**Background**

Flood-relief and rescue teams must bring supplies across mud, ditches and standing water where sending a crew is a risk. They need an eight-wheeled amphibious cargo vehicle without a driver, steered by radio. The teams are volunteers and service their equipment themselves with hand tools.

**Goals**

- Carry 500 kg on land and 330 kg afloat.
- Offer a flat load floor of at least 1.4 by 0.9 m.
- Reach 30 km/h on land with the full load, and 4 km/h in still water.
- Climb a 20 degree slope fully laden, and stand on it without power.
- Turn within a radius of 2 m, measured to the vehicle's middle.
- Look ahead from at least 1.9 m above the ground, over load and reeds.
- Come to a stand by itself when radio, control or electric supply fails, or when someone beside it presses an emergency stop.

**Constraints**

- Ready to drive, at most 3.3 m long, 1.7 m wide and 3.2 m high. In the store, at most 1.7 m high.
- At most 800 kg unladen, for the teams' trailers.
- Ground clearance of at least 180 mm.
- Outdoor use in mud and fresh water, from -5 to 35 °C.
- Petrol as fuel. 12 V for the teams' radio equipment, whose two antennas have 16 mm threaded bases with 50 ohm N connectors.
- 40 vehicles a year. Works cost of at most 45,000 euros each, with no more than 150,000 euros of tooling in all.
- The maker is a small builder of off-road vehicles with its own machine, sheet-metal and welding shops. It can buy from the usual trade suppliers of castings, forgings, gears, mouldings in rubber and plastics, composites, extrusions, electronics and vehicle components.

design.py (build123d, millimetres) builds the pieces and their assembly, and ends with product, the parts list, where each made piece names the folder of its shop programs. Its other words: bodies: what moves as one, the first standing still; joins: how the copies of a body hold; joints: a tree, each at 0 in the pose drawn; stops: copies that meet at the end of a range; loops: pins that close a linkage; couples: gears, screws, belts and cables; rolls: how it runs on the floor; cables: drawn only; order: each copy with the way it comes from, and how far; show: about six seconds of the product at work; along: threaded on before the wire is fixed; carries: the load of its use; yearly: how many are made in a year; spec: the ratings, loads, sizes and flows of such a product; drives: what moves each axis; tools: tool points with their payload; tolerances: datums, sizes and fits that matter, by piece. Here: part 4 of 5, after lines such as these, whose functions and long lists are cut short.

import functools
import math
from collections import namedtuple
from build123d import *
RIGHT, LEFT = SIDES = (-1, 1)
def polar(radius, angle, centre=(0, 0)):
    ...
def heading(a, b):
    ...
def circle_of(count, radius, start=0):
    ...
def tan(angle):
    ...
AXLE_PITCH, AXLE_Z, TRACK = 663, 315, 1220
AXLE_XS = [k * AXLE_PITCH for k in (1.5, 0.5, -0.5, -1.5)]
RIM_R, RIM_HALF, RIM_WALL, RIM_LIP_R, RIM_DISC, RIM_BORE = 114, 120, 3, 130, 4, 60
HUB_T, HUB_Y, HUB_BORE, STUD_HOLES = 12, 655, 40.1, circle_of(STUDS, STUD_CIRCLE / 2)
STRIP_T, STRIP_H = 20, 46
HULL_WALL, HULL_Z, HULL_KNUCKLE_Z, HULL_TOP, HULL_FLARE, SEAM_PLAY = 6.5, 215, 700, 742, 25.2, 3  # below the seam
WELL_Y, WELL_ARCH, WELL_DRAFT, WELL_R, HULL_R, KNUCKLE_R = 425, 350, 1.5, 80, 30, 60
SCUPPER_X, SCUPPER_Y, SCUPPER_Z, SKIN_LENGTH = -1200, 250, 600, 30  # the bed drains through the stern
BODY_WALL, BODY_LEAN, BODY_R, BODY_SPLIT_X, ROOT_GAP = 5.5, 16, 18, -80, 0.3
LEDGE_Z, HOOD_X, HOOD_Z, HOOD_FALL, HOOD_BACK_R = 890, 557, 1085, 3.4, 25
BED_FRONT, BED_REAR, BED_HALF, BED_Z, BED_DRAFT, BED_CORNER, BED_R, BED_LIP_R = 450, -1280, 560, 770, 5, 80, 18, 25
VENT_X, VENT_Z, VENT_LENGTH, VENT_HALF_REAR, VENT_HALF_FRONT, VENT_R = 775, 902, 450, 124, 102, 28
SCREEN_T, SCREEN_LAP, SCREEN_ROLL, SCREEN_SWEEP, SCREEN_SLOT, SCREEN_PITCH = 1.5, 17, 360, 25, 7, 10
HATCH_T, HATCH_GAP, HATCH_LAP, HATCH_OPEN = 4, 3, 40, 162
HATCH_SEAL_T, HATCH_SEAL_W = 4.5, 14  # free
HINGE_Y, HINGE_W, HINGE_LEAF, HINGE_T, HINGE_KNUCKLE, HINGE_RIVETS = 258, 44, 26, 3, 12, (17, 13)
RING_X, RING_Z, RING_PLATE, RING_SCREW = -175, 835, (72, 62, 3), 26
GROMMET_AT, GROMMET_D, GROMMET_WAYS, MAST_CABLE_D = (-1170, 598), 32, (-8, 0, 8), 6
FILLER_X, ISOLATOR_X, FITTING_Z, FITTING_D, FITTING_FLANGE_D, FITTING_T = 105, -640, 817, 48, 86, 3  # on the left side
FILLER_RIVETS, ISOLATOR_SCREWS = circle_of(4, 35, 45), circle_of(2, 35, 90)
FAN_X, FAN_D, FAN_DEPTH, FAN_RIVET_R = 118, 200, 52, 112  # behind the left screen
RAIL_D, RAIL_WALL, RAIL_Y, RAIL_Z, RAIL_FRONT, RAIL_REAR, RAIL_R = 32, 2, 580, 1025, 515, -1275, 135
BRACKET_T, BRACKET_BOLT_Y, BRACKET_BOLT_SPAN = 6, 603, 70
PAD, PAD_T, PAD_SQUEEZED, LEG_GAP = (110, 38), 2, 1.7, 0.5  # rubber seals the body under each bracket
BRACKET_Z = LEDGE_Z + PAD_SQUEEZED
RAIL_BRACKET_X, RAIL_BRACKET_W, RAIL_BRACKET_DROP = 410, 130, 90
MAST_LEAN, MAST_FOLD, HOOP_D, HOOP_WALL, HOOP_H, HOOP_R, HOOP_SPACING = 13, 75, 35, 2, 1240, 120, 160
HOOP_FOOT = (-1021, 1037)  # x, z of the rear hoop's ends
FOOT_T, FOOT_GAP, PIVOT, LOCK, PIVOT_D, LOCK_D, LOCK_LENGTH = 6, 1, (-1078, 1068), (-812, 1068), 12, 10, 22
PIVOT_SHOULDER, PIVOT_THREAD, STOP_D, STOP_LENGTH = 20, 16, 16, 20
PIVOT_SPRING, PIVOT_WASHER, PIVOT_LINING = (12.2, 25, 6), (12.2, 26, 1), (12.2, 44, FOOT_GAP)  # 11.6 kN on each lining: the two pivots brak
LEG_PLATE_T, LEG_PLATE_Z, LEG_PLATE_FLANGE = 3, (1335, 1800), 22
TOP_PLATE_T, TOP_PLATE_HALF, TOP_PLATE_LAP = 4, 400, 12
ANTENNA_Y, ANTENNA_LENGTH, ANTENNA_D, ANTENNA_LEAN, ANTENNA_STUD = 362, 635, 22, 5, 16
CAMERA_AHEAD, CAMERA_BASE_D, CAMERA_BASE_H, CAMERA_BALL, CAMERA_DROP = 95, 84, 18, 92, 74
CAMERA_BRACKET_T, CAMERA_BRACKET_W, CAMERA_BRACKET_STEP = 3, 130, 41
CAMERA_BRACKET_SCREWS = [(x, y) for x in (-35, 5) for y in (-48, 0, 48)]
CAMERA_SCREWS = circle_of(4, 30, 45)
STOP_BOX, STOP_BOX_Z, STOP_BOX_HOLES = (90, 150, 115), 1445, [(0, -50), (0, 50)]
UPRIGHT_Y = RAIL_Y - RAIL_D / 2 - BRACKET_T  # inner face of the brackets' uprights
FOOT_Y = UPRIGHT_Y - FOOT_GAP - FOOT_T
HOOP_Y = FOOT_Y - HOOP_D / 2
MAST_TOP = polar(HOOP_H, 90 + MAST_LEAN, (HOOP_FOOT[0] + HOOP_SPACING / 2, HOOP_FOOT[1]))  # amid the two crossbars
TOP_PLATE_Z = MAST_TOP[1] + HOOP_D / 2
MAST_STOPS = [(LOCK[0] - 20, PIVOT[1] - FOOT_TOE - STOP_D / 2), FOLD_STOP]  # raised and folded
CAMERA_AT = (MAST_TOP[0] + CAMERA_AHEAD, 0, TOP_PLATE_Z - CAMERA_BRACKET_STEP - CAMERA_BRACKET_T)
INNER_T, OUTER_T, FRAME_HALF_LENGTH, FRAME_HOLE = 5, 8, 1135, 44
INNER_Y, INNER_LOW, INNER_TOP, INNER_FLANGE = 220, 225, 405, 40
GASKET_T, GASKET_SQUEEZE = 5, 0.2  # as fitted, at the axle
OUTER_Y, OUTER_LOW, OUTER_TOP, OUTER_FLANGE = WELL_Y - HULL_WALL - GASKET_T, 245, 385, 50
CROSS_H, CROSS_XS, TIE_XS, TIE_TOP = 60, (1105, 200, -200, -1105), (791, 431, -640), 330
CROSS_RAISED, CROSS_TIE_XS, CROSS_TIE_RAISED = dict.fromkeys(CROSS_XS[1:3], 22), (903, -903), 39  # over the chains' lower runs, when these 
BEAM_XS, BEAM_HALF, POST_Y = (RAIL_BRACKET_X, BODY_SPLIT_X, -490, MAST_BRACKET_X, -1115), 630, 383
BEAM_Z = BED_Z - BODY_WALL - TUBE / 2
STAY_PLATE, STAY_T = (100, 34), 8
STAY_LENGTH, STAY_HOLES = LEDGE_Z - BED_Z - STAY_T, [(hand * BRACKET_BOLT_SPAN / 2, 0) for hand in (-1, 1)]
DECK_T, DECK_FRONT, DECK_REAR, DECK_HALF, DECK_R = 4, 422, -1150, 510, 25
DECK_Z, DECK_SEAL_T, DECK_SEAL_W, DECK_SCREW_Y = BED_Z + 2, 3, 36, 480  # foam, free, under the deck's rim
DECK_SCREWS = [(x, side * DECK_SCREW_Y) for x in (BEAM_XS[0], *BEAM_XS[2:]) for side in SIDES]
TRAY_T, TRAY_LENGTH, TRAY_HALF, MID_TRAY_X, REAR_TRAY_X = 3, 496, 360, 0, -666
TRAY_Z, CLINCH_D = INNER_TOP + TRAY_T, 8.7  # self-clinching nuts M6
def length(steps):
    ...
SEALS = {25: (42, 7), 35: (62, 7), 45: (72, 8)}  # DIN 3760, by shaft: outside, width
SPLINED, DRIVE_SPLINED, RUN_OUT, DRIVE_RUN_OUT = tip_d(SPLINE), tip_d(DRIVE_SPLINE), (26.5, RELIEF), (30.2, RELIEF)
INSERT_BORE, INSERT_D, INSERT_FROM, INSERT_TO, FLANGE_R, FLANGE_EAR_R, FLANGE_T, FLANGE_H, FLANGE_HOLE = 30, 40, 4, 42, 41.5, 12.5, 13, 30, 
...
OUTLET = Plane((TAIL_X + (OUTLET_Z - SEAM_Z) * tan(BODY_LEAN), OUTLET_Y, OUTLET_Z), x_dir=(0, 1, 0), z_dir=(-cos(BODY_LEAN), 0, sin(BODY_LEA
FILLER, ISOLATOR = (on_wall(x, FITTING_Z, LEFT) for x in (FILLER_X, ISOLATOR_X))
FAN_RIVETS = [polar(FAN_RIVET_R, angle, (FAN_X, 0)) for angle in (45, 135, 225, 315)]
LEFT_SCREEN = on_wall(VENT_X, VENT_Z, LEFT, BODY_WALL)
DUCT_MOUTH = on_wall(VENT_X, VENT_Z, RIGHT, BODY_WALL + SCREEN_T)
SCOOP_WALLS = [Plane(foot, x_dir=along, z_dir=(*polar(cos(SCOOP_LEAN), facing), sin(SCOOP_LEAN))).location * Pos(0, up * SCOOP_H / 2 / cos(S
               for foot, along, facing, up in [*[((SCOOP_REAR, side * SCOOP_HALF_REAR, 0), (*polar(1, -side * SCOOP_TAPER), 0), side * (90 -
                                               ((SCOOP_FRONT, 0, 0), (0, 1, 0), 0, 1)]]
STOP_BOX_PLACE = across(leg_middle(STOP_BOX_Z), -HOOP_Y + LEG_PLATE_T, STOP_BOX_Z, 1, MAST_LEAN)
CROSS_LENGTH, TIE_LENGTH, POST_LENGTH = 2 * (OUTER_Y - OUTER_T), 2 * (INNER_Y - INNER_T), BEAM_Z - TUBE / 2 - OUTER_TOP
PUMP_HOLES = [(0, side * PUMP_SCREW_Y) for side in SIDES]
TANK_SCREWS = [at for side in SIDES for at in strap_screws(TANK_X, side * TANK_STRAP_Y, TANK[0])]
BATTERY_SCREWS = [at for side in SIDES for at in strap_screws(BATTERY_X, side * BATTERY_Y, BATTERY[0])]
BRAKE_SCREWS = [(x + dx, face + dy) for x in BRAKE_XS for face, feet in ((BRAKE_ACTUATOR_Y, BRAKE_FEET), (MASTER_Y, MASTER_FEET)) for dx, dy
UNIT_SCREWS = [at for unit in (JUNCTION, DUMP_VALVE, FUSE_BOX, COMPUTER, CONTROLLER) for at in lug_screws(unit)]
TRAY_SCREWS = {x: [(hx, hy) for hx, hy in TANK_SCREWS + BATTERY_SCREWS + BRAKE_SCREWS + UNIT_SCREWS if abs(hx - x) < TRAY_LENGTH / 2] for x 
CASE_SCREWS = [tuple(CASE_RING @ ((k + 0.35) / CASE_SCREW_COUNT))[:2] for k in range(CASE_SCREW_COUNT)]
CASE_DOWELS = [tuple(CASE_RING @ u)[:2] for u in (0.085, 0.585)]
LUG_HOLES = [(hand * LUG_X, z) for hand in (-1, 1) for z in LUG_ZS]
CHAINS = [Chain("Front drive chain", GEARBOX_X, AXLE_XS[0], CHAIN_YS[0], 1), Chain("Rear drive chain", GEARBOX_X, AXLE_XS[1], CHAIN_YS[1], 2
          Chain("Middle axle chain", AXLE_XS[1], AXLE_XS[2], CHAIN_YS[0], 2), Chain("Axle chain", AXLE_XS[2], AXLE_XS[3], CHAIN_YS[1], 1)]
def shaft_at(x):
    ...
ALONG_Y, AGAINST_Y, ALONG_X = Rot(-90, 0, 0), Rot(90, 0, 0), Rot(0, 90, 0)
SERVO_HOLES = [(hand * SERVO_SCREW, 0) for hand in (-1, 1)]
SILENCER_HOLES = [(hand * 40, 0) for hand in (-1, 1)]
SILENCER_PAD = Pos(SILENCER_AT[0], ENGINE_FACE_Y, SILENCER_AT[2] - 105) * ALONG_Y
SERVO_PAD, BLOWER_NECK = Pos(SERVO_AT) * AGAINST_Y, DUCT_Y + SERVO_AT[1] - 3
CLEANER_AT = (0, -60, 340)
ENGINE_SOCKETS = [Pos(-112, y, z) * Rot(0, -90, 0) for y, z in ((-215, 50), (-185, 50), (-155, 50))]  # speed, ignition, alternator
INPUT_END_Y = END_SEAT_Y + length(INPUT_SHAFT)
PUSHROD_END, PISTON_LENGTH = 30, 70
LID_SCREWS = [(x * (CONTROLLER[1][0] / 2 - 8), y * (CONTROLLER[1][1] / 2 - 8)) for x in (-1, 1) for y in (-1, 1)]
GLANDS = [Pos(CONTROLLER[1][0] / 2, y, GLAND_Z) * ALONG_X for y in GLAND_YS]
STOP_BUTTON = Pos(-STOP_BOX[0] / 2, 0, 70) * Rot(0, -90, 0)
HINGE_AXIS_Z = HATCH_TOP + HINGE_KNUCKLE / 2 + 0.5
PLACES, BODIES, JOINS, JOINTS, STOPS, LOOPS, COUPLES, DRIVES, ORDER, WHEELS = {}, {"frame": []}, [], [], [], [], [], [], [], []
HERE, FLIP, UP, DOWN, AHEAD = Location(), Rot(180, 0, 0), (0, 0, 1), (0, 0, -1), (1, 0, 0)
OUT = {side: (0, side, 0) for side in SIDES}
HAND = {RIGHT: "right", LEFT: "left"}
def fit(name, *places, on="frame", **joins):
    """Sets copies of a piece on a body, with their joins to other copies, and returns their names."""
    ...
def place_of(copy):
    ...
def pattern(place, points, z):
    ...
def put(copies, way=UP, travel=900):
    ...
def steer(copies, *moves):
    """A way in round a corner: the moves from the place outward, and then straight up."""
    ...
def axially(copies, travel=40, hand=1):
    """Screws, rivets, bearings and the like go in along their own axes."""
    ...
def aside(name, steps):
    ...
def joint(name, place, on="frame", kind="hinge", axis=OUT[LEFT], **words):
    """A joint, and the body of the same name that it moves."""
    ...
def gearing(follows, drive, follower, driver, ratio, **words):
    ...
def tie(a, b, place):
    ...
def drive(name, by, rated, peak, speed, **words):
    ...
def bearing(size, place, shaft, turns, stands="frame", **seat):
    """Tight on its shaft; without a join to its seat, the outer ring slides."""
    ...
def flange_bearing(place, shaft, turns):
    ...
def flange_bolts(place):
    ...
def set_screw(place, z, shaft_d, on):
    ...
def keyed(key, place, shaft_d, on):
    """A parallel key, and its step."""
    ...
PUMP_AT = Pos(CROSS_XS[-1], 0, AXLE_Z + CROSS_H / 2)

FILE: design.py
def weld_frame():
    rails = {side: fit("Inner rail", Pos(0, side * INNER_Y, AXLE_Z) * handed(side)) for side in SIDES}
    inner = rails[RIGHT] + rails[LEFT]
    ties = fit("Frame tie", *[Pos(x, 0, TIE_TOP - CROSS_H / 2) for x in TIE_XS], weld=inner)
    members = fit("Cross member", *[Pos(x, 0, AXLE_Z + CROSS_RAISED.get(x, 0)) for x in CROSS_XS], weld=inner)
    light = fit("Cross tie", *[Pos(x, 0, AXLE_Z + CROSS_TIE_RAISED) for x in CROSS_TIE_XS], weld=inner)
    steps, posts = put(rails[RIGHT]) + put(ties, OUT[LEFT]) + put(rails[LEFT], OUT[LEFT]) + put(members + light, OUT[LEFT], 1300), {x: [] for x in BEAM_XS}
    for side in SIDES:
        steps += axially(fit("Weld nut M10", *[at for x in AXLE_XS for at in pattern(across(x, side * INNER_Y, AXLE_Z, side), FLANGE_BOLTS, 0)], weld=rails[side]))
        rail = fit("Outer rail", Pos(0, side * OUTER_Y, AXLE_Z) * handed(side), weld=members + light)
        bracket = fit("Output bracket", across(GEARBOX_X, side * (OUTPUT_BRACKET_Y + OUTPUT_BRACKET_T / 2), GEARBOX_Z, -1), weld=rail)
        steps += put(rail, OUT[side]) + put(bracket)
        steps += axially(fit("Weld nut M10", *pattern(across(GEARBOX_X, side * OUTPUT_BRACKET_Y, GEARBOX_Z, side), FLANGE_BOLTS, OUTPUT_BRACKET_T), weld=bracket))
        for x in BEAM_XS:
            posts[x] += fit("Deck post", Pos(x, side * POST_Y, OUTER_TOP + POST_LENGTH / 2) * ALONG_Y, weld=rail)
    steps += put([copy for x, under in zip(TIE_XS, ties[:2]) for copy in fit("Gearbox mount", across(x, CASE_FLANGE_T + MOUNT_T / 2, TIE_TOP, -1), weld=[under])])
    steps += put(fit("Engine plate", Pos(ENGINE_X, 0, INNER_TOP), weld=inner))
    for name, x in (("Middle tray", MID_TRAY_X), ("Rear tray", REAR_TRAY_X)):
        plate = fit(name, Pos(x, 0, INNER_TOP), weld=inner)
        steps += put(aside(name.lower(), put(plate) + axially(fit("Clinch nut M6", *[at * FLIP for at in pattern(HERE, TRAY_SCREWS[x], INNER_TOP)], press=plate))))
    nuts = fit("Weld nut M6", *pattern(PUMP_AT, PUMP_HOLES, 0), weld=members[-1:])
    beams, stays, plates = {x: fit("Deck beam", Pos(x, 0, BEAM_Z), weld=posts[x]) for x in BEAM_XS}, [], []
    for x, y in DECK_SCREWS:
        nuts += fit("Weld nut M6", Pos(x, y, DECK_Z), weld=beams[x])
    for x, y in BRACKETS:
        stays += fit("Bracket stay", Pos(x, y, BED_Z - BODY_WALL + STAY_LENGTH / 2) * ALONG_Y, weld=beams[x])
        plates += fit("Stay plate", Pos(x, y, LEDGE_Z - BODY_WALL - STAY_T), weld=stays[-1:])
        nuts += fit("Weld nut M8", *pattern(Pos(x, y), STAY_HOLES, BRACKET_Z), weld=plates[-1:])
    return aside("welded frame", steps + put(sum(posts.values(), [])) + put(sum(beams.values(), [])) + put(stays) + put(plates) + put(nuts, UP, 40))


# ---------------------------------------------------------------- gearbox
def in_box(at, y=0, way=1, angle=0):
    return across(GEARBOX_X + at[0], y, GEARBOX_Z + at[1], way, angle)


def beside(centre, at):
    return centre[0] + at[0], centre[1] + at[1]


def on_needles(name, width, place, body, shaft_body, cage=None):
    """A loose gear, with the needle cage (bore, width) that lies between it and its shaft."""
    gear, (bore, long) = fit(name, place, on=body), cage or (25, CAGES[width])
    return gear, aside(body, put(gear) + axially(fit(f"Needle cage {bore}x{long}", place * Pos(0, 0, (width - long) / 2), on=shaft_body)))


def close_drum(side, drum):
    """The steps that screw a ring on the web; the left one goes on under the cover."""
    y, grip = (-WEB_HALF, RING_LENGTH) if side == RIGHT else (DRUM_COVER_Y, length(DRUM_COVER[:2]))
    return axially(fit("Cap screw M6x55, thread lock", *pattern(in_box(OUTPUT, y, side), RING_SCREWS, grip), on=drum), 80)


def drum_cover(drum, wheel):
    """The left sun wheel is pressed into the cover's bearing, on an anvil under the inner ring."""
    cover = fit("Drum cover", in_box(OUTPUT, DRUM_COVER_Y), on=drum)
    lined = put(cover) + put(bearing("61816", in_box(OUTPUT, DRUM_BEARING_Y), wheel, "left sun wheel", drum, press=cover), OUT[LEFT])
    return aside("drum cover", lined + put(wheel, OUT[LEFT]))


def planetary_set(side, drum, web):
    """Ring, planets, sun and the carrier on its output shaft, between the shaft's two bearings."""
    hand, middle = HAND[side], in_box(OUTPUT)
    output, wheel_body, carrier_body = joint(f"{hand} output", middle), joint(f"{hand} sun wheel", middle), joint(f"{hand} carrier", middle, drum)
    sun_body = joint(f"{hand} sun", middle, carrier_body)
    ring = fit(f"{hand.title()} ring gear", in_box(OUTPUT, side * WEB_HALF, side), on=drum)
    shaft = fit("Output shaft", in_box(OUTPUT, side * OUTPUT_END_Y, side), on=output)
    carrier = fit("Planet carrier", in_box(OUTPUT, side * WEB_HALF, side), on=carrier_body)
    sun = fit("Sun gear", in_box(OUTPUT, side * (CARRIER_Y + PLAY), side), on=sun_body)
    cups = fit("Sun needle bearing", *[in_box(OUTPUT, side * (BOSS_Y - PLAY - k * (SUN_NEEDLES + 2)), -side) for k in (1, 0)], on=sun_body, press=sun)
    wheel = fit("Sun wheel", in_box(OUTPUT, side * DRUM_BEARING_Y, side), on=wheel_body)
    steps = put(carrier)
    for k, (at, angle) in enumerate(zip(PLANET_PINS, PLANET_TURNS), 1):
        body = joint(f"{hand} planet {k}", in_box(at), carrier_body)
        planet, caged = on_needles("Planet gear", PLANET_W, in_box(at, side * (CARRIER_Y + PLAY), side, angle), body, carrier_body, (PLANET_JOURNAL, PLANET_CAGE_W))
        pin = fit("Planet pin", in_box(at, side * (CARRIER_Y - CARRIER[1][1]), side), on=carrier_body, press=carrier)
        steps += put(aside(f"{body} on its pin", put(pin) + put(caged, OUT[-side])), OUT[side])
        gearing(body, carrier_body, planet, ring, -RING.teeth / PLANET.teeth, planet=True)
    gearing(sun_body, body, sun, planet, -PLANET.teeth / SUN.teeth)
    tie(carrier_body, output, in_box((SPLINED / 2, 0), side * (WEB_HALF + CARRIER_Y) / 2))
    tie(sun_body, wheel_body, in_box((SUN_SEAT_D / 2, 0), side * STEER_Y))
    steps += put(shaft, OUT[side]) + put(aside(sun_body, put(sun) + put(cups[:1], OUT[side]) + put(cups[1:], OUT[side])), OUT[side])
    steps += put(wheel if side == RIGHT else drum_cover(drum, wheel), OUT[side]) + put(bearing("6207", in_box(OUTPUT, side * BOSS_Y, side), shaft, output), OUT[side])
    # The pilot's outer ring turns under its load: it slides into the web, to a shoulder, with oil-proof anaerobic retaining compound.
    steps += put(bearing("6005", in_box(OUTPUT, side * OUTPUT_END_Y, side), shaft, output, drum, glue=web), OUT[-side])
    return aside(f"{hand} planet set", steps), shaft, ring, wheel


def differential():
    """Three pairs of spur planets between the suns of the two steering shafts."""
    body, seat = joint("differential", in_box(STEER)), in_box(STEER, -DIFF_HALF, 1, DIFF_TURN)
    case, cover = fit("Differential case", seat, on=body), fit("Differential cover", seat * Pos(0, 0, -RANGE_W), on=body)
    lined, inner_y = {}, DIFF_HALF + (RANGE_W - DIFF_BUSH_LENGTH) / 2
    for side, wall in ((RIGHT, cover), (LEFT, case)):
        bushes = fit("Bush 28x15", in_box(STEER, side * inner_y, side), on=body, press=wall)
        bushes += fit("Bush 12x15", *[in_box(beside(STEER, at), side * inner_y, side) for at in DIFF_SEATS], on=body, press=wall)
        lined[side] = put(wall) + put(bushes, OUT[side])
    names = {side: joint(f"{HAND[side]} steering shaft", in_box(STEER), body) for side in SIDES}
    shafts = {side: fit("Steering shaft", in_box(STEER, side * PLAY, side, STEER_TURNS[side]), on=names[side]) for side in SIDES}
    planets = []
    for k, (at, angle) in enumerate(zip(DIFF_SEATS, DIFF_PLANET_TURNS)):
        way = RIGHT if k < 3 else LEFT
        name = joint(f"differential planet {k + 1}", in_box(beside(STEER, at)), body)
        planets += fit("Differential planet", in_box(beside(STEER, at), -way * (DIFF_HALF + RANGE_W), way, angle), on=name)
        if way == RIGHT:
            gearing(name, names[RIGHT], planets[-1:], shafts[RIGHT], -DIFF_SUN.teeth / DIFF_PLANET.teeth)
        else:
            gearing(name, f"differential planet {k - 2}", planets[-1:], [planets[k - 3]], -1)
    gearing(names[LEFT], name, shafts[LEFT], planets[-1:], -DIFF_PLANET.teeth / DIFF_SUN.teeth)
    dowels = fit("Dowel 5x24", *pattern(seat, DIFF_DOWELS, -14), on=body, press=case)
    screws = fit("Cap screw M5x25, thread lock", *[at * FLIP for at in pattern(seat, DIFF_SCREWS, -RANGE_W)], on=body)
    steps = lined[LEFT]
    for copies in (shafts[LEFT], planets[3:], planets[:3], shafts[RIGHT], dowels, aside("differential cover", lined[RIGHT]), screws):
        steps += put(copies, OUT[RIGHT], 300)
    for side in SIDES:
        for angle in TWIN_KEYS:
            steps += keyed(PINION_KEY, in_box(STEER, side * PINION_KEY[0], side, STEER_TURNS[side] + angle), 25, names[side])
    return steps, case, cover, shafts


def shifter(name, shaft, shaft_body, at, rod_at, end_y, angle):
    """A dog sleeve on a spline, its fork and rod, and the actuator that moves them; drawn at the left end of their travel."""
    seat, travel = in_box(at, end_y - length(SLEEVE), 1, angle), [-SHIFT_TRAVEL, 0]
    body = joint(f"{name} shift", in_box(rod_at), kind="slide", range=travel)
    sleeve_body = joint(f"{name} sleeve", seat, body)
    sleeve = fit("Dog sleeve", seat, on=sleeve_body)
    dogs = fit("Dog pin", *pattern(seat, circle_of(3, DOG_R), (length(SLEEVE) - DOG_LENGTH) / 2), on=sleeve_body, press=sleeve)
    bar = fit("Shift rod", in_box(rod_at, ROD_Y), on=body)
    fork = fit("Shift fork", in_box(at, end_y - length(SLEEVE) / 2, -1, heading(at, rod_at)), on=body, weld=bar)
    gearing(sleeve_body, shaft_body, sleeve, shaft, 1)
    nose = in_box(rod_at, -ACTUATOR_BOSS_Y, -1)
    actuator = fit("Shift actuator", nose) + fit("Shift plunger", nose, on=body)
    drive(body, actuator, 300, 450, 20)
    steps = put(aside(sleeve_body, put(sleeve) + axially(dogs)), OUT[RIGHT])
    steps += put(aside(body, put(bar) + put(fork, OUT[LEFT])), tuple(place_of(*fork).x_axis.direction), 100)
    return steps, dogs[:1], actuator

def build_gearbox():
    """Bearings are pressed on their shafts first, by their inner rings, and slide into the halves; only the layshaft's right one is tight in its half."""
    halves = {side: fit(f"{HAND[side].title()} gearbox half", in_box(OUTPUT, 0, side)) for side in SIDES}
    drum, lay, shaft_in = joint("drum", in_box(OUTPUT)), joint("layshaft", in_box(LAY)), joint("input shaft", in_box(INPUT))
    web = fit("Drum web", in_box(OUTPUT, length(WEB) / 2, -1), on=drum)
    sets, outputs, rings, sun_wheels = (dict(zip(SIDES, each)) for each in zip(*[planetary_set(side, drum, web) for side in SIDES]))
    diff_steps, diff_case, diff_cover, steering = differential()

    layshaft = fit("Layshaft", in_box(LAY, LAY_END_Y, 1, LAY_TURN), on=lay)
    drum_pinion = fit("Drum pinion", in_box(LAY, DRUM_Y - DRUM_PINION_STEPS[0][1], 1, LAY_TURN), on=lay)
    forward_wheel = fit("Forward wheel", in_box(LAY, LAY_HUB_Y, 1, LAY_TURN), on=lay)
    high, high_caged = on_needles("High range pinion", RANGE_W, in_box(LAY, HIGH_Y, 1, LAY_TURN), joint("high range pinion", in_box(LAY)), lay)
    low, low_caged = on_needles("Low range pinion", RANGE_W, in_box(LAY, LOW_Y + RANGE_W, -1, LOW_TURN), joint("low range pinion", in_box(LAY)), lay)
    steps, range_dog, range_actuator = shifter("range", layshaft, lay, LAY, RANGE_ROD, HIGH_Y, LAY_TURN)
    collar = fit("Collar 25", in_box(LAY, LOW_Y - PLAY, -1), on=lay, clamp=layshaft)
    shoulder = fit("Collar 25", in_box(LAY, -LAY_BOSS_Y), on=lay, clamp=layshaft)  # for the right bearing's inner ring
    steps += put(high_caged, OUT[LEFT]) + keyed(LAY_KEY, in_box(LAY, LAY_KEY[0], 1, LAY_TURN), 25, lay) + put(drum_pinion, OUT[LEFT])
    lay_set = aside("layshaft", put(layshaft) + steps + put(low_caged, OUT[RIGHT]) + put(collar, OUT[RIGHT]) + put(shoulder, OUT[RIGHT]))

    input_shaft = fit("Input shaft", in_box(INPUT, END_SEAT_Y, 1, INPUT_TURN), on=shaft_in)
    forward, forward_caged = on_needles("Forward pinion", FORWARD_W, in_box(INPUT, FORWARD_Y, 1, INPUT_TURN), joint("forward pinion", in_box(INPUT)), shaft_in)
    reverse, reverse_caged = on_needles("Reverse pinion", DRUM_W, in_box(INPUT, REVERSE_Y + DRUM_W, -1, REVERSE_TURN), joint("reverse pinion", in_box(INPUT)), shaft_in)
    steps, direction_dog, direction_actuator = shifter("direction", input_shaft, shaft_in, INPUT, DIRECTION_ROD, FORWARD_Y, INPUT_TURN)
    collar = fit("Collar 25", in_box(INPUT, REVERSE_Y - PLAY, -1), on=shaft_in, clamp=input_shaft)
    input_steps = put(input_shaft) + steps + put(forward_caged, OUT[LEFT]) + put(reverse_caged, OUT[RIGHT]) + put(collar, OUT[RIGHT])

    idler_pin = fit("Idler pin", in_box(IDLER, END_SEAT_Y), press=halves[RIGHT])
    idler, idler_caged = on_needles("Reverse idler", DRUM_W, in_box(IDLER, DRUM_Y, 1, IDLER_TURN), joint("reverse idler", in_box(IDLER)), "frame")
    idler_collar = fit("Collar 25", in_box(IDLER, DRUM_Y + DRUM_W + PLAY), clamp=idler_pin)
    idler_set = aside("idler on its pin", put(idler_pin) + put(idler_caged, OUT[LEFT]) + put(idler_collar, OUT[LEFT]))

    tie(shaft_in, "forward pinion", place_of(*direction_dog) * Pos(0, 0, DOG_LENGTH - 3))
    gearing(lay, "forward pinion", forward_wheel, forward, -FORWARD_PINION.teeth / FORWARD_WHEEL.teeth)
    gearing(drum, lay, rings[LEFT], drum_pinion, -DRUM_PINION.teeth / DRUM_WHEEL.teeth)
    tie(lay, "high range pinion", place_of(*range_dog) * Pos(0, 0, DOG_LENGTH - 3))
    gearing("differential", "high range pinion", diff_case, high, -HIGH_PINION.teeth / HIGH_WHEEL.teeth)
    gearing("low range pinion", "differential", low, diff_cover, -LOW_WHEEL.teeth / LOW_PINION.teeth)
    gearing("reverse idler", lay, idler, drum_pinion, -DRUM_PINION.teeth / REVERSE_IDLER.teeth)
    gearing("reverse pinion", "reverse idler", reverse, idler, -REVERSE_IDLER.teeth / REVERSE_PINION.teeth)

    pinions, lay_bearings, lined, outside = {}, {}, {}, []
    for side in SIDES:
        hand, half, angle = HAND[side], halves[side], STEER_TURNS[side]
        output, brake = f"{hand} output", joint(f"{hand} steering pinion", in_box(STEER))
        pinions[side] = fit("Steering pinion", in_box(STEER, side * (STEER_Y - STEER_PINION_STEPS[0][1]), side, angle), on=brake)
        gearing(brake, f"{hand} sun wheel", pinions[side], sun_wheels[side], -SUN_WHEEL.teeth / STEER_PINION.teeth)
        tie(brake, f"{hand} steering shaft", place_of(*pinions[side]) * Pos(KEYWAY_TO, 0, PINION_KEY[1] / 2))
        shaft_body, end_y = f"{hand} steering shaft", BOSS_Y if side == RIGHT else POCKET_Y
        sealed = [(35, OUTPUT_BOSS), (25, STEER_BOSS)] + [(25, INPUT_BOSS)] * (side == LEFT)
        seals = [copy for d, (at, *_, bores) in sealed for copy in fit(f"Shaft seal {d}", in_box(at, side * (bores[-2][1] - SEALS[d][1]), side), press=half)]
        lined[side] = put(half) + put(seals, OUT[-side], 200)
        diff_steps += put(pinions[side], OUT[side])
        for size, y in (("6305", BOSS_Y), ("6205", STEER_BEARING_Y)):  # the two steering shafts back each other, nose to nose
            diff_steps += put(bearing(size, in_box(STEER, side * y, side), steering[side], shaft_body), OUT[side])
        lay_bearings[side] = bearing("6305", in_box(LAY, -LAY_BOSS_Y if side == RIGHT else end_y, side), layshaft, lay, press=half if side == RIGHT else [])
        input_steps += put(bearing("6203" if side == RIGHT else "6205", in_box(INPUT, side * end_y, side), input_shaft, shaft_in), OUT[side])
        lined[side] += axially(fit("Oil plug" if side == RIGHT else "Breather", *[in_box(at, side * PLUG_Y, side) for at in PLUGS[side]]))

        for turned in TWIN_KEYS:
            outside += keyed(DISC_KEY, in_box(STEER, side * DISC_KEY[0], side, angle + turned), 25, shaft_body)
        brakes = [("Steering disc", "Brake caliper", in_box(STEER, side * STEERING_DISC_Y, side, angle), 90, 25, shaft_body),
                  ("Stopping disc", "Spring caliper", in_box(OUTPUT, side * STOPPING_HUB_Y, side), 0, DRIVE_SPLINED, output)]
        for (disc, name, hub, screw_angle, shaft_d, body), (at, towards, y) in zip(brakes, CALIPERS):
            outside += put(fit(disc, hub, on=body), OUT[side]) + axially(set_screw(hub * Rot(0, 0, screw_angle), DISC_SCREW_Z, shaft_d, body), 20)
            seat = in_box(at, side * y, side, towards)
            outside += put(fit(name, seat), tuple(seat.x_axis.direction), 300)
            outside += axially(fit("Cap screw M10x70, thread lock", *pattern(seat, CALIPER_HOLES, CALIPER_LENGTH)), 90)
        for run in CHAINS[:2]:
            wheel, screw = fit_sprocket(side, GEARBOX_X, run)
            outside += put(wheel, OUT[side]) + axially(screw, 20)
        outside += put(flange_bearing(in_box(OUTPUT, side * OUTPUT_BRACKET_Y, -side), outputs[side], output), OUT[side])

    dowels = fit("Dowel 8x24", *[in_box(at, -12) for at in CASE_DOWELS], press=halves[RIGHT])
    drum_set = aside("ring drum", put(web) + put(rings[RIGHT], OUT[RIGHT]) + close_drum(RIGHT, drum) + put(rings[LEFT], OUT[LEFT]))
    # Differential and layshaft can't pass each other's gears: they are meshed on the bench and go in together.
    mesh_x, mesh_z = polar(1, heading(STEER, LAY))
    cluster = aside("differential and layshaft", put(aside("differential", diff_steps)) + put(lay_set, (mesh_x, 0, mesh_z), 200))
    steps = lined[RIGHT]
    for copies in (lay_bearings[RIGHT], dowels, sets[RIGHT], cluster, drum_set, sets[LEFT]):
        steps += put(copies, OUT[LEFT])
    steps += close_drum(LEFT, drum) + [{"put": idler_set, "path": [(0, 13, 0), (0, 0, 22), (0, 900, 0)]}]  # round the left steering pinion's rim
    for copies in (aside("input shaft", input_steps), forward_wheel, lay_bearings[LEFT], aside("left half", lined[LEFT])):
        steps += put(copies, OUT[LEFT])
    steps += axially(fit("Sealing cap", in_box(LAY, CAP_W - CAP_Y, RIGHT), press=halves[RIGHT]))
    steps += axially(fit("Cap screw M8x25, thread lock", *[in_box(at, CASE_FLANGE_T) for at in CASE_SCREWS]))
    return aside("gearbox", steps + outside + put(range_actuator, OUT[RIGHT]) + put(direction_actuator, OUT[RIGHT]))


# ---------------------------------------------------------------- axles, chains and wheels
SPROCKETS = {}  # by side, x and chain plane


def shaft_name(side, x):
    return f"{HAND[side]} output" if x == GEARBOX_X else f"{HAND[side]} axle {AXLE_XS.index(x) + 1}"


def fit_sprocket(side, x, run):
    """The sprocket of a chain on the shaft at x, with its hub toward the other chain, and its set screw."""
    kind, steps = ("output", OUTPUT_SPROCKETS) if x == GEARBOX_X else ("axle", AXLE_SPROCKETS)
    way, body = 1 if run.y == CHAIN_YS[0] else -1, shaft_name(side, x)
    seat = across(x, side * (run.y - way * rim_width(run.strands) / 2), shaft_at(x)[1], side * way)
    SPROCKETS[side, x, run.y] = fit(("double " * (run.strands - 1) + f"{kind} sprocket").capitalize(), seat, on=body)
    return SPROCKETS[side, x, run.y], set_screw(seat, length(steps[run.strands]) - SET_SCREW_BACK, DRIVE_SPLINED, body)


def build_axle(side, x):
    """The steps on the frame, those through the hull, and those of the wheel."""
    def at(y, way=side, angle=0):
        return across(x, side * y, AXLE_Z, way, angle)

    body, at_end = joint(shaft_name(side, x), at(HUB_Y)), abs(x) == AXLE_XS[0]
    axle = fit("End axle" if at_end else "Axle", at(AXLE_END_Y), on=body)
    hub = fit("Wheel hub", at(HUB_Y), on=body, weld=axle)
    studs = fit("Wheel stud", *pattern(at(HUB_Y), STUD_HOLES, 0), on=body, press=hub)
    on_frame = put(fit("Flange gasket", at(OUTER_Y, side, 90), glue=[f"Outer rail-{SIDES.index(side) + 1}"]), OUT[side])  # so that it stays while the frame is lowered

    # The outer bearing is pressed on at the bench, by its inner ring.
    name, steps = ("Axle extension", EXTENSION) if at_end else ("Outer bearing flange", OUTER_FLANGE_STEPS)
    housing, mouth = fit(name, at(OUTER_Y)), OUTER_Y + length(steps)
    lined = put(housing) + put(bearing("6207", at(mouth - OUTER_SEAT), axle, body, press=housing), OUT[side])
    lined += put(fit("Shaft seal 45", at(mouth - SEALS[45][1]), press=housing), OUT[side]) + put(fit("Flange gasket", at(WELL_Y + GASKET_T, -side, -90), press=housing), OUT[-side])
    bench = put(axle) + put(hub, OUT[side]) + put(studs, OUT[-side], 50) + put(aside(f"{body} outer flange", lined), OUT[-side])

    def between_rails(copies, y, lift=43):
        """Down between the inner rails, through the engine plate's window or past the first deck beam, and then outward to y."""
        return steer(copies, (0, -side * y, 0), *{AXLE_XS[0]: [(0, 0, lift), (45, 0, 0)], AXLE_XS[1]: [(-10, 0, 0)]}.get(x, []))

    in_hull, screws = [], []
    for run in CHAINS:
        if x in (run.start, run.end):
            wheel, screw = fit_sprocket(side, x, run)
            in_hull += steer(wheel, *{AXLE_XS[0]: [(8, 0, 0)], AXLE_XS[1]: [(0, 0, 200), (-30, 0, 0)], AXLE_XS[3]: [(-8, 0, 0)]}.get(x, []))
            screws += screw
    in_hull += put(aside(body, bench), OUT[side]) + axially(screws, 15)
    in_hull += between_rails(fit("Cap screw M10x40, thread lock", *pattern(at(OUTER_Y - OUTER_T, -side), OUTER_BOLTS, 0)), OUTER_Y)  # at 25 N m; the lock also seals the threads
    # The inner bearing slides on last, on end; it is turned level and bolted where the axle holds it.
    seat = at(INNER_Y - INNER_T, -side)
    end = seat * Pos(0, 0, INSERT_TO)
    in_hull += [{**between_rails(flange_bearing(seat, axle, body), INNER_Y, 1)[0], "turn": {"at": tuple(seat.position), "axis": OUT[RIGHT], "angle": 90}}]
    for copies in (flange_bolts(seat), fit("End washer", end, on=body), fit("Hex bolt M10x30, thread lock", end * Pos(0, 0, END_WASHER[2]), on=body)):
        in_hull += between_rails(copies, INNER_Y)

    # the paddles of the two front axles point ahead, those of the two rear axles astern
    wheel = fit("Rim", at(TRACK / 2), on=body) + fit("Tyre", at(TRACK / 2, -1 if x > 0 else 1, 90), on=body)
    WHEELS.append([body, wheel[1]])
    return on_frame, in_hull, put(wheel, OUT[side]) + axially(fit("Wheel nut", *pattern(at(HUB_Y), STUD_HOLES, HUB_T + RIM_DISC), on=body))


def lay_chains(side):
    """The steps of the tensioners and the speed sensor, and those of the chains."""
    on_frame, chains = axially(fit("Speed sensor", across(SENSOR_X, side * (INNER_Y - INNER_T), SENSOR_Z, side)), 40, -1), []
    for (name, start, end, y, _), (x, z, tilt, _) in zip(CHAINS, TENSIONERS):
        run, seat = fit(name, across(start, side * y, shaft_at(start)[1], -1)), across(x, side * y, z, -1, tilt)
        tops = (TRAY_Z if any(abs(x - tray_x) < TRAY_LENGTH / 2 for tray_x in TRAY_SCREWS) else INNER_TOP, OUTER_TOP)
        on_frame += put(fit("Tensioner slipper", seat), DOWN) + put(fit("Tensioner bar", across(x, side * SLIPPER_BAR_Y, z, side, 90)), OUT[-side], 235)
        on_frame += axially([copy for long, jack_y, top in zip(JACK_LENGTHS, JACK_YS, tops) for copy in fit(f"Hex bolt M10x{long}, thread lock", Pos(x, side * jack_y, top))], 170)
        on_frame += axially(set_screw(seat * Rot(0, 0, -90), 0, SLIPPER_BAR_D, "frame"), 20)
        COUPLES.append({"follows": shaft_name(side, end), "drive": shaft_name(side, start), "between": SPROCKETS[side, end, y] + SPROCKETS[side, start, y], "belt": run[0],
                        "ratio": OUTPUT_TEETH / AXLE_TEETH if start == GEARBOX_X else 1})
        chains.append({"put": run, "in_place": "wound"})
    return on_frame, chains


# ---------------------------------------------------------------- engine, tank, brakes and electrics
ENGINE = Pos(ENGINE_X, 0, CRANK_Z)


def fit_engine():
    crank, throttle_at = joint("crankshaft", ENGINE), ENGINE * SERVO_PAD * Pos(SERVO_SHAFT_X, 0, SERVO[2])
    engine = fit("Engine", ENGINE) + fit("Crankshaft", ENGINE * across(0, 0, 0, 1), on=crank)
    silencer = fit("Silencer", ENGINE)
    exhaust = aside("exhaust", put(silencer) + put(fit("Tailpipe", ENGINE * Pos(SILENCER_OUTLET), weld=silencer), OUT[LEFT]))
    servo = fit("Throttle servo", ENGINE * SERVO_PAD) + fit("Throttle horn", throttle_at, on=joint("throttle", throttle_at, axis=OUT[RIGHT], range=[0, THROTTLE]))
    bolts = fit("Hex bolt M10x30, thread lock", *pattern(ENGINE, ENGINE_BOLTS, ENGINE_FOOT_T - CRANK_H))
    steps = put(engine) + steer(bolts[:2], (0, 0, 32), (0, 120, 0)) + steer(bolts[2:], (0, 0, 32), (0, -140, 0))
    steps += put(fit("Air cleaner", ENGINE * Pos(CLEANER_AT), clamp=engine[:1]))
    steps += put(servo, OUT[RIGHT], 60) + axially(fit("Cap screw M6x12, thread lock", *pattern(ENGINE * SERVO_PAD, SERVO_HOLES, 4)))
    pulleys = []
    for name, body, seat, d, key_y, end_y in (("Driving pulley", crank, ENGINE * across(0, 0, 0, 1), CRANK_D, BELT_Y, CRANK_END_Y),
                                              ("Driven pulley", "input shaft", in_box(INPUT, 0, 1, INPUT_TURN), 25, PULLEY_KEY[0], INPUT_END_Y)):
        pulleys += fit(name, seat * Pos(0, 0, BELT_Y), on=body)
        steps += keyed(PULLEY_KEY, seat * Pos(0, 0, key_y), d, body) + put(pulleys[-1:], OUT[LEFT], end_y - BELT_Y + 44)
        steps += axially(fit("Cap screw M10x35, thread lock", seat * Pos(0, 0, end_y + PULLEY_END_T), on=body), 95)
    steps += put(exhaust, OUT[LEFT], 60)
    for hole in SILENCER_HOLES:
        steps += steer(fit("Cap screw M8x25", ENGINE * SILENCER_PAD * Pos(*hole, 8)), (0, 30, 0), (math.copysign(200, hole[0]), 0, 0))
    belt = fit("Drive belt", in_box(INPUT, BELT_Y, -1))
    # The belt is drawn as it pulls away, at 2.8 : 1; with speed the sheaves take it to 0.8 : 1, and at idle they free it
    COUPLES.append({"follows": "input shaft", "drive": crank, "between": pulleys[::-1], "belt": belt[0]})
    drive(crank, engine, 58, 60, 21600)
    drive("throttle", servo, 3, 6, 250)
    return steps + [{"put": belt, "in_place": "wound"}]


TRAYS = Pos(0, 0, TRAY_Z)
CONTROLLER_AT = TRAYS * Pos(CONTROLLER[0])
BRAKES = ["right steering brake", "stopping brake", "left steering brake"]


def fit_trays():
    tank, neck = fit("Fuel tank", TRAYS * Pos(TANK_X, 0)), TRAYS * Pos(TANK_X, 0, TANK[2] + NECK_H)
    # Pump and inlet are expanded in their necks by grommets
    necks = fit("Fuel pump", neck * Pos(0, -NECK_Y), press=tank) + fit("Tank inlet", neck * Pos(0, NECK_Y), press=tank)
    steps = put(tank) + put(fit("Tank strap", *[TRAYS * Pos(TANK_X, side * TANK_STRAP_Y) for side in SIDES])) + put(necks)
    steps += axially(fit("Cap screw M6x12, thread lock", *pattern(TRAYS, TANK_SCREWS, STRAP_T)))
    batteries, past_beam = [TRAYS * Pos(BATTERY_X, side * BATTERY_Y) for side in SIDES], [(0, 0, 195), (40, 0, 0)]
    steps += put(fit("Battery mat", *batteries, glue=["Rear tray-1"])) + put(fit("Battery", *[at * Pos(0, 0, MAT_SQUEEZED) for at in batteries]))
    steps += steer(fit("Battery strap", *batteries), *past_beam)
    steps += steer(fit("Cap screw M6x12, thread lock", *pattern(TRAYS, BATTERY_SCREWS, STRAP_T)), *past_beam)
    for name, x in zip(BRAKES, BRAKE_XS):
        axis = TRAYS * Pos(x, BRAKE_ACTUATOR_Y, BRAKE_Z)
        joint(name, axis, kind="slide", range=[0, BRAKE_TRAVEL])
        actuator = fit("Brake actuator", axis) + fit("Brake pushrod", axis, on=name)
        master = fit("Master cylinder", TRAYS * Pos(x, MASTER_Y, BRAKE_Z)) + fit("Master piston", axis * Pos(0, PUSHROD_END), on=name)
        steps += put(aside(name, put(actuator) + put(master, OUT[LEFT])))
        drive(name, actuator, 1000, 1500, 50)
    long, wide, high = CONTROLLER[1]
    box = put(fit("Controller case", CONTROLLER_AT)) + put(fit("Controller board", CONTROLLER_AT * Pos(0, 0, BOARD_Z)))
    box += axially(fit("Board screw M3x8, thread lock", *pattern(CONTROLLER_AT, BOARD_HOLES, BOARD_Z + BOARD_T))) + axially(fit("Panel socket", *[CONTROLLER_AT * at for at in GLANDS]))
    box += put(fit("Controller lid", CONTROLLER_AT * Pos(0, 0, high))) + axially(fit("Cap screw M4x12, thread lock", *pattern(CONTROLLER_AT, LID_SCREWS, high + LID_T)))
    steps += steer(aside("controller", box), (0, 0, 20), (-10, 0, 0))
    steps += put([copy for name, (at, _) in (("Fuse box", FUSE_BOX), ("Computer", COMPUTER), ("Junction box", JUNCTION), ("Dump valve", DUMP_VALVE)) for copy in fit(name, TRAYS * Pos(at))])
    steps += axially(fit("Cap screw M6x16, thread lock", *pattern(TRAYS, BRAKE_SCREWS + UNIT_SCREWS, UNIT_FOOT_T)))
    return steps + steer(fit("Bilge pump", PUMP_AT), *past_beam) + steer(fit("Cap screw M6x16, thread lock", *pattern(PUMP_AT, PUMP_HOLES, PUMP_LUG_T)), *past_beam)

# ---------------------------------------------------------------- body, hatch, rail and mast
def fit_body():
    front = fit("Front body", HERE)
    rear = fit("Rear body", HERE, weld=front)
    sides = [copy for side in SIDES for copy in fit(f"{HAND[side].title()} side screen", on_wall(VENT_X, VENT_Z, side, BODY_WALL))]
    behind, half = LEFT_SCREEN * Pos(0, 0, -SCREEN_T), len(SCREEN_RIVETS)
    # Rivets in plastics are wide-headed blind ones
    walls = put(front) + axially(sides, 100, -1) + put(fit("Air duct", HERE), tuple(-DUCT_MOUTH.z_axis.direction), 100) + axially(fit("Cooling fan", behind), 100, -1)
    walls += axially(fit("Duct rivet", *WALL_RIVETS[:half]) + fit("Clip rivet", *CLIP_RIVETS)) + axially(fit("Screen rivet", *WALL_RIVETS[half:], *pattern(LEFT_SCREEN, FAN_RIVETS, 0)))
    walls += [{"put": fit("Filler neck", HERE), "path": [tuple(FILLER.z_axis.direction * -(BODY_WALL + FILLER_THREAD + 8)), (0, 0, -300)]}]
    walls += axially(fit("Body rivet", *pattern(FILLER, FILLER_RIVETS, 0))) + axially(fit("Filler cap", FILLER * Pos(0, 0, FILLER_THREAD)))
    steps = []
    latches = {}
    for side, at in zip(SIDES, LATCHES):
        name = joint(f"{HAND[side]} latch", at, axis=at.z_axis.direction)
        latch = fit("Latch post", at) + fit("Latch bar", at, on=name)
        JOINTS[-1]["holds_by"], latches[name] = latch, 90
        steps += axially(latch) + axially(fit("Lock nut M10", at * Pos(0, 0, -BODY_WALL) * FLIP))
    skin = HATCH * Pos(0, 0, HATCH_TOP)
    hatch = fit("Hatch", skin, on="hatch")
    screens = [copy for name, wall in zip(("Scoop side screen", "Scoop side screen", "Scoop front screen"), SCOOP_WALLS)
               for copy in fit(name, skin * wall * Pos(0, 0, -HATCH_T), on="hatch", glue=hatch)]
    lid = put(hatch) + axially(screens, 40, -1) + axially(fit("Hatch seal", HATCH * Pos(0, 0, HATCH_GAP - HATCH_SEAL_T), on="hatch", glue=hatch), 100, -1)
    hinges = [fit("Hinge leaf", at) + fit("Hinge flap", at, on="hatch") for at in pattern(HATCH, [(0, side * HINGE_Y) for side in SIDES], 0)]
    lid += axially(hinges[0]) + axially(hinges[1]) + axially(fit("Hatch rivet", *pattern(skin, HINGE_HOLES, HINGE_T), on="hatch"))
    # The hinges only brake the hatch's fall: shut, the latches hold it, and open, it lies past centre on the hood
    joint("hatch", HATCH * Pos(0, 0, HINGE_AXIS_Z), axis=OUT[RIGHT], range=[0, HATCH_OPEN], after=latches, holds_by=hinges[0])
    STOPS.append({"joint": "hatch", "at": HATCH_OPEN, "between": hatch + front})
    hood = aside("front body", walls + put(aside("hatch", lid)) + axially(fit("Body rivet", *[at * Pos(0, 0, HINGE_T) for at in HOOD_RIVETS])) + steps)
    tail = put(rear) + axially(fit("Lashing ring", *[on_wall(RING_X, RING_Z, side) * handed(-side) for side in SIDES]))
    tail += axially(fit("Button screw M6x20", *[at * Pos(0, 0, RING_PLATE[2]) for at in RING_SCREWS_AT]))
    tail += axially(fit("Ring backing plate", *[on_wall(RING_X, RING_Z, side, BODY_WALL) for side in SIDES]), 15, -1)
    tail += axially(fit("Lock nut M6", *[at * Pos(0, 0, -BODY_WALL - RING_PLATE[2]) * FLIP for at in RING_SCREWS_AT]), 12)
    tail += axially(fit("Battery isolator", ISOLATOR), 80) + axially(fit("Button screw M6x20", *pattern(ISOLATOR, ISOLATOR_SCREWS, FITTING_T)))
    tail += axially(fit("Lock nut M6", *[at * FLIP for at in pattern(ISOLATOR, ISOLATOR_SCREWS, -BODY_WALL)]), 14)
    tail += axially(fit("Skin fitting", *SCUPPERS, OUTLET)) + axially(fit("Outlet nut", *[at * Pos(0, 0, -BODY_WALL) * FLIP for at in SCUPPERS]))
    tail += axially(fit("Outlet elbow", OUTLET), SKIN_LENGTH - BODY_WALL + 1, -1)
    steps = [{"put": fit("Seam seal", HERE), "in_place": "wound"}] + put(hood) + put(aside("rear body", tail))
    steps += put(fit("Grommet", *[Pos(GROMMET_AT[0], side * GROMMET_AT[1], LEDGE_Z) for side in SIDES], press=rear))  # each has a groove for the wall
    # The seam's holes are drilled through skirt and lip together, so the two shells need only meet within the foam's reach.
    steps += [{"put": fit("Rub strip", HERE), "in_place": "wound"}] + axially(fit("Seam screw", *[at * Pos(0, 0, STRIP_T) for at in SEAM_SCREWS]))
    deck = fit("Deck", Pos(0, 0, DECK_Z))
    steps += put(aside("deck", put(deck) + put(fit("Deck seal", Pos(0, 0, DECK_Z), glue=deck), DOWN)))
    return steps + axially(fit("Button screw M6x16, thread lock", *pattern(HERE, DECK_SCREWS, DECK_Z + DECK_T)))


def fit_rail():
    rail = fit("Bed rail", Pos(0, 0, RAIL_Z))
    steps = put(rail)
    for side in SIDES:
        bracket = fit(f"{HAND[side].title()} mast bracket", HERE, weld=rail)
        steps += put(bracket + fit("Rail bracket", Pos(RAIL_BRACKET_X, 0, 0) * handed(side), weld=rail), DOWN)
        steps += put(fit("Stop pin", *[across(x, side * (UPRIGHT_Y + BRACKET_T), z, -side) for x, z in MAST_STOPS], weld=bracket), OUT[-side], 40)
    steps += axially(fit("Rail cap", *[Pos(RAIL_FRONT, side * RAIL_Y, RAIL_Z) * ALONG_X for side in SIDES], press=rail))
    pads = fit("Bracket pad", *pattern(HERE, BRACKETS, LEDGE_Z))
    steps = put(pads) + put(aside("bed rail", steps)) + axially(fit("Button screw M8x20, thread lock", *pattern(HERE, BRACKET_BOLTS, BRACKET_Z + BRACKET_T)))
    return steps + axially(fit("Bracket rivet", *[at * Pos(0, 0, LEG_GAP + BRACKET_T) for at in BRACKET_RIVETS]))


MAST_HEAD = Pos(MAST_TOP[0], 0, TOP_PLATE_Z)


def fit_mast():
    mast = "mast"
    hoops = fit("Mast hoop", *[Pos(HOOP_FOOT[0] + k * HOOP_SPACING, 0, HOOP_FOOT[1]) * Rot(0, -MAST_LEAN, 0) for k in (0, 1)], on=mast)
    steps, feet, pins = put(hoops[:1]) + put(fit("Mast top plate", MAST_HEAD, on=mast, weld=hoops)) + put(hoops[1:], AHEAD), [], []
    for side in SIDES:
        feet += fit("Mast foot", across(PIVOT[0], side * (FOOT_Y + FOOT_T / 2), PIVOT[1], -1), on=mast, weld=hoops)
        steps += put(feet[-1:] + fit(f"{HAND[side].title()} leg plate", HERE, on=mast, weld=hoops), OUT[side])
        steps += put(fit("Friction washer", across(PIVOT[0], side * (FOOT_Y + FOOT_T), PIVOT[1], side), on=mast, glue=feet[-1:]), OUT[side])
        at = across(LOCK[0], side * (UPRIGHT_Y + BRACKET_T), LOCK[1], side)
        pins += fit("Lock pin", at, on=joint(f"{HAND[side]} lock pin", at, kind="slide", axis=OUT[side], range=[0, 2 * LOCK_LENGTH], loose=True))
    joint(mast, across(PIVOT[0], 0, PIVOT[1], 1), axis=OUT[RIGHT], range=[0, MAST_FOLD], holds_by=[pins[0], feet[0]])
    STOPS.extend({"joint": mast, "at": angle, "between": [feet[0], f"Stop pin-{k}"]} for k, angle in ((1, 0), (2, MAST_FOLD)))

    base, ball = Pos(CAMERA_AT), Pos(CAMERA_AT) * Pos(0, 0, -CAMERA_DROP)
    pan = joint("camera pan", base, mast, axis=UP, range=[-170, 170])
    tilt = joint("camera tilt", ball, pan, range=[-20, 90])
    camera = fit("Camera base", base, on=mast) + fit("Camera yoke", base, on=pan) + fit("Camera head", ball, on=tilt)
    drive(pan, camera[:2], 1, 2, 90)
    drive(tilt, camera[1:], 1, 2, 90)
    hung = put(fit("Camera bracket", MAST_HEAD, on=mast)) + put(camera, DOWN) + axially(fit("Cap screw M4x12, thread lock", *pattern(base, CAMERA_SCREWS, CAMERA_BRACKET_T), on=mast))
    steps += put(aside("camera", hung), DOWN, 1500) + axially(fit("Button screw M6x16", *pattern(MAST_HEAD, CAMERA_BRACKET_SCREWS, TOP_PLATE_T), on=mast))
    steps += axially(fit("Lock nut M6", *[at * FLIP for at in pattern(MAST_HEAD, CAMERA_BRACKET_SCREWS, -CAMERA_BRACKET_T)], on=mast))
    holes = [(0, side * ANTENNA_Y) for side in SIDES]
    steps += put(fit("Antenna", *pattern(MAST_HEAD, holes, TOP_PLATE_T), on=mast)) + axially(fit("Antenna nut", *[at * FLIP for at in pattern(MAST_HEAD, holes, 0)], on=mast))
    steps += put(fit("Stop box", STOP_BOX_PLACE, on=mast) + fit("Stop button", STOP_BOX_PLACE * STOP_BUTTON, on=mast), OUT[LEFT], 200)
    steps += axially(fit("Button screw M6x16, thread lock", *[at * FLIP for at in pattern(STOP_BOX_PLACE, STOP_BOX_HOLES, -LEG_PLATE_T)], on=mast))
    heads = [across(PIVOT[0], side * (FOOT_Y - PIVOT_WASHER[2] - PIVOT_SPRING[2]), PIVOT[1], -side) for side in SIDES]
    # A hardened washer keeps the springs' edges off the aluminium foot
    steps = put(aside(mast, steps)) + axially(fit("Thrust washer", *[at * Pos(0, 0, -PIVOT_SPRING[2] - PIVOT_WASHER[2]) for at in heads]))
    steps += axially(fit("Disc spring", *[at * Pos(0, 0, -PIVOT_SPRING[2]) for at in heads])) + axially(fit("Pivot screw", *heads))
    return steps + axially(fit("Lock nut M10", *[at * Pos(0, 0, -PIVOT_SHOULDER) * FLIP for at in heads])) + axially(pins)


def stow_load():
    bales = fit("Bale", *[Pos(x, 0, DECK_Z + DECK_T) for x in BALE_XS], rests=["Deck-1"])
    steps = put(bales)
    for name, (size, spots) in PACKS.items():
        for x, y, angle in spots:
            under = [bale for bale, middle in zip(bales, BALE_XS) if abs(x - middle) < (BALE[0] + size[angle > 0] - BALE[2]) / 2 - PACK_R]
            steps += put(fit(name, Pos(x, y, PACK_Z) * Rot(0, 0, angle), rests=under))
    return steps


def put_together():
    frame, gearbox = put(weld_frame()), steer(build_gearbox(), (0, 0, 280), (20, 0, 0))
    bolts = fit("Hex bolt M10x40, thread lock", *[in_box(at, -CASE_FLANGE_T, -1) for at in LUG_HOLES])
    gearbox += steer(bolts[:2], (0, -45, 0), (9, 0, 0)) + steer(bolts[2:], (0, -45, 0), (50, 0, 0))
    for side in SIDES:
        gearbox += axially(flange_bolts(in_box(OUTPUT, side * OUTPUT_BRACKET_Y, -side)))
    on_frame, in_hull, wheels = (sum(steps, []) for steps in zip(*[build_axle(side, x) for side, x in STATIONS]))
    tensioners, chains = (sum(steps, []) for steps in zip(*[lay_chains(side) for side in SIDES]))
    chassis = aside("chassis", frame + tensioners + gearbox + on_frame)
    hull = fit("Lower hull", HERE)
    # The drain plugs are expanded in their holes by a turn of their handles
    steps = put(hull) + axially(fit("Drain plug", *HULL_FITTINGS[:2], press=hull) + fit("Skin fitting", *HULL_FITTINGS[2:]))
    steps += axially(fit("Outlet nut", *[at * Pos(0, 0, -HULL_WALL) * FLIP for at in HULL_FITTINGS[2:]]))
    steps += put(chassis) + in_hull + chains + fit_engine() + fit_trays() + fit_body() + fit_rail() + fit_mast() + wheels + stow_load()
    ORDER.extend(steps)


put_together()


# ================================================================ cables, hoses and straps
CABLES = []
RED, DARK = "#b3261e rubber", "black rubber"


def cable(d, finish, *route):
    """Straight runs between corners, bent at five diameters; a body's name in the route holds for the corners after it."""
    corners, body = [], "frame"
    for item in route:
        if isinstance(item, str):
            body = item
        else:
            corners.append((body, item.position if isinstance(item, Location) else Vector(item)))
    runs = [b - a for (_, a), (_, b) in zip(corners, corners[1:])]
    room = [run.length * (0.95 if k in (0, len(runs) - 1) else 0.48) for k, run in enumerate(runs)]
    through = [(*corners[0], runs[0])]
    for k, (body, at) in enumerate(corners[1:-1]):
        reach = min(max(20, 5 * d * tan(runs[k].get_angle(runs[k + 1]) / 2)), *room[k:k + 2])
        through += [(body, at + run.normalized() * hand * reach, run) for run, hand in zip(runs[k:], (-1, 1))]
    through.append((*corners[-1], runs[-1]))
    CABLES.append({"d": d, "finish": finish, "through": [[body, tuple(at), tuple(run.normalized())] for body, at, run in through]})


def riser(unit, at, z):
    """From a socket on a unit on the trays straight up to the given height."""
    (x, y), size = unit
    return [(x + at[0], y + at[1], TRAY_Z + size[2] + SOCKET_H), (x + at[0], y + at[1], z)]


def fuse_way(k, z):
    return riser(FUSE_BOX, FUSE_SOCKETS[k], z)


def junction_way(k, z):
    return riser(JUNCTION, JUNCTION_SOCKETS[k], z)


def computer_way(k, z):
    return riser(COMPUTER, COMPUTER_SOCKETS[k], z)


def engine_way(k, z):
    """Along the right side, ahead of the gearbox and into a socket on the engine."""
    socket_at = ENGINE * ENGINE_SOCKETS[k]
    return [(-250, -358, z), (700, -358, z), socket_at * Pos(0, 0, 140), socket_at * Pos(0, 0, 45)]


def gland_way(k, z):
    """From a plug on the board out through its socket, and up."""
    (x, y), level = beside(CONTROLLER[0], (0, GLAND_YS[k])), TRAY_Z + GLAND_Z
    return [(x + PLUG_X, y, TRAY_Z + BOARD_Z + BOARD_T + 5), (x + PLUG_X + 30, y, level), (x + 150, y, level), (x + 150, y, z)]


def on_hoop(side, up, ahead):
    x, z = polar(up, 90 + MAST_LEAN, HOOP_FOOT)
    return x + ahead, side * (HOOP_Y - HOOP_D / 2 - 4), z


def up_the_mast(side, ahead):
    """Along the wheel well, through the grommet, and past the mast's pivot, which leaves it slack when the mast folds."""
    x, y = GROMMET_AT[0] + ahead, side * GROMMET_AT[1]
    return [(-1000, side * 345, 700 - ahead), (x, y, 700 - ahead), (x, y, LEDGE_Z + 55), (x, side * 510, LEDGE_Z + 85), "mast", on_hoop(side, 90, ahead)]


def post(side, pole, ahead=0, up=0):
    """On the battery of that side."""
    return BATTERY_X + POLE[0] + ahead, side * BATTERY_Y + pole * POLE[1], TRAY_Z + BATTERY_TOP + POLE_H + up


def lay_power():
    # Plus is linked to plus in front of the posts, and minus to minus behind them.
    for pole, finish, way, up in ((PLUS, RED, 1, -8), (MINUS, DARK, -1, -4)):
        cable(10, finish, *[post(side, pole, way * out, up) for side, out in ((RIGHT, POLE_D[pole] / 2), (RIGHT, 60), (LEFT, 60), (LEFT, POLE_D[pole] / 2))])
    studs = [[ISOLATOR * Pos(x, 0, -56), ISOLATOR * Pos(x, 0, -82), (ISOLATOR_X + x, 580, 700)] for x in STUD_YS]
    cable(10, RED, post(LEFT, PLUS), (*post(LEFT, PLUS)[:2], 680), (ISOLATOR_X + STUD_YS[1], 400, 690), *studs[1][::-1])
    cable(10, RED, *studs[0], (ISOLATOR_X + STUD_YS[0], 440, 700), *fuse_way(9, 700)[::-1])
    cable(10, DARK, post(LEFT, MINUS), (*post(LEFT, MINUS)[:2], 660), *fuse_way(4, 660)[::-1])
    earth = (ENGINE_X - 130, -145)
    cable(10, DARK, post(RIGHT, MINUS), (*post(RIGHT, MINUS)[:2], 660), (-600, -340, 660), (-300, -340, 520), (720, -340, 520), (850, earth[1], 520), (*earth, 520), (*earth, CRANK_Z - CRANK_H + ENGINE_FOOT_T))
    cable(10, RED, *fuse_way(12, 620), (-400, 283, 620), (-400, -355, 620), (-250, -355, 536), (720, -355, 536), (830, -35, CRANK_Z - 35), ENGINE * Pos(-167, -35, -35))
    cable(7, DARK, *fuse_way(10, 640), (-380, 283, 640), (-380, -358, 640), *engine_way(1, 570))
    cable(9, RED, *fuse_way(8, 655), (-365, 283, 655), (-365, -358, 655), *engine_way(2, 555))
    cable(10, DARK, *gland_way(1, 590), (-445, 317, 590), *fuse_way(13, 590)[::-1])
    cable(7, DARK, *fuse_way(2, 600), *computer_way(0, 600)[::-1])
    for k, finish, y in zip((5, 7), (DARK, RED), STUD_YS):
        stud = (JUNCTION[0][0] - JUNCTION[1][0] / 2 - SOCKET_H, JUNCTION[0][1] + y, TRAY_Z + STUD_Z)
        cable(8, finish, *fuse_way(k, 600 + 2 * k), (-690, 355, 600 + 2 * k), (-480, 355, 600 + 2 * k), (-360, *stud[1:]), stud)
    # what the ignition relay feeds besides the engine
    cable(6, DARK, *fuse_way(11, 680), (-300, 317, 690), *riser(DUMP_VALVE, (0, 0), 690)[::-1])
    cable(6, DARK, *fuse_way(6, 712), (-300, -100, 712), *fuel_way(2, 712)[::-1])
    fan = LEFT_SCREEN * Pos(FAN_X, 0, -SCREEN_T - FAN_DEPTH - SOCKET_H)
    cable(6, DARK, *fuse_way(3, 672), (-300, 345, 660), (600, 345, 660), (780, 450, 800), fan * Pos(0, 0, -70), fan)
    pump, pump_top = PUMP_AT.position.X + PUMP_X, HULL_Z + HULL_WALL + PUMP_H + 11
    cable(6, DARK, *fuse_way(0, 620), (pump, 0, 620), (pump, 0, pump_top))
    cable(5, DARK, *junction_way(1, 645), (-400, 0, 690), (pump, -60, 690), (pump, -60, HULL_Z + HULL_WALL + 63))
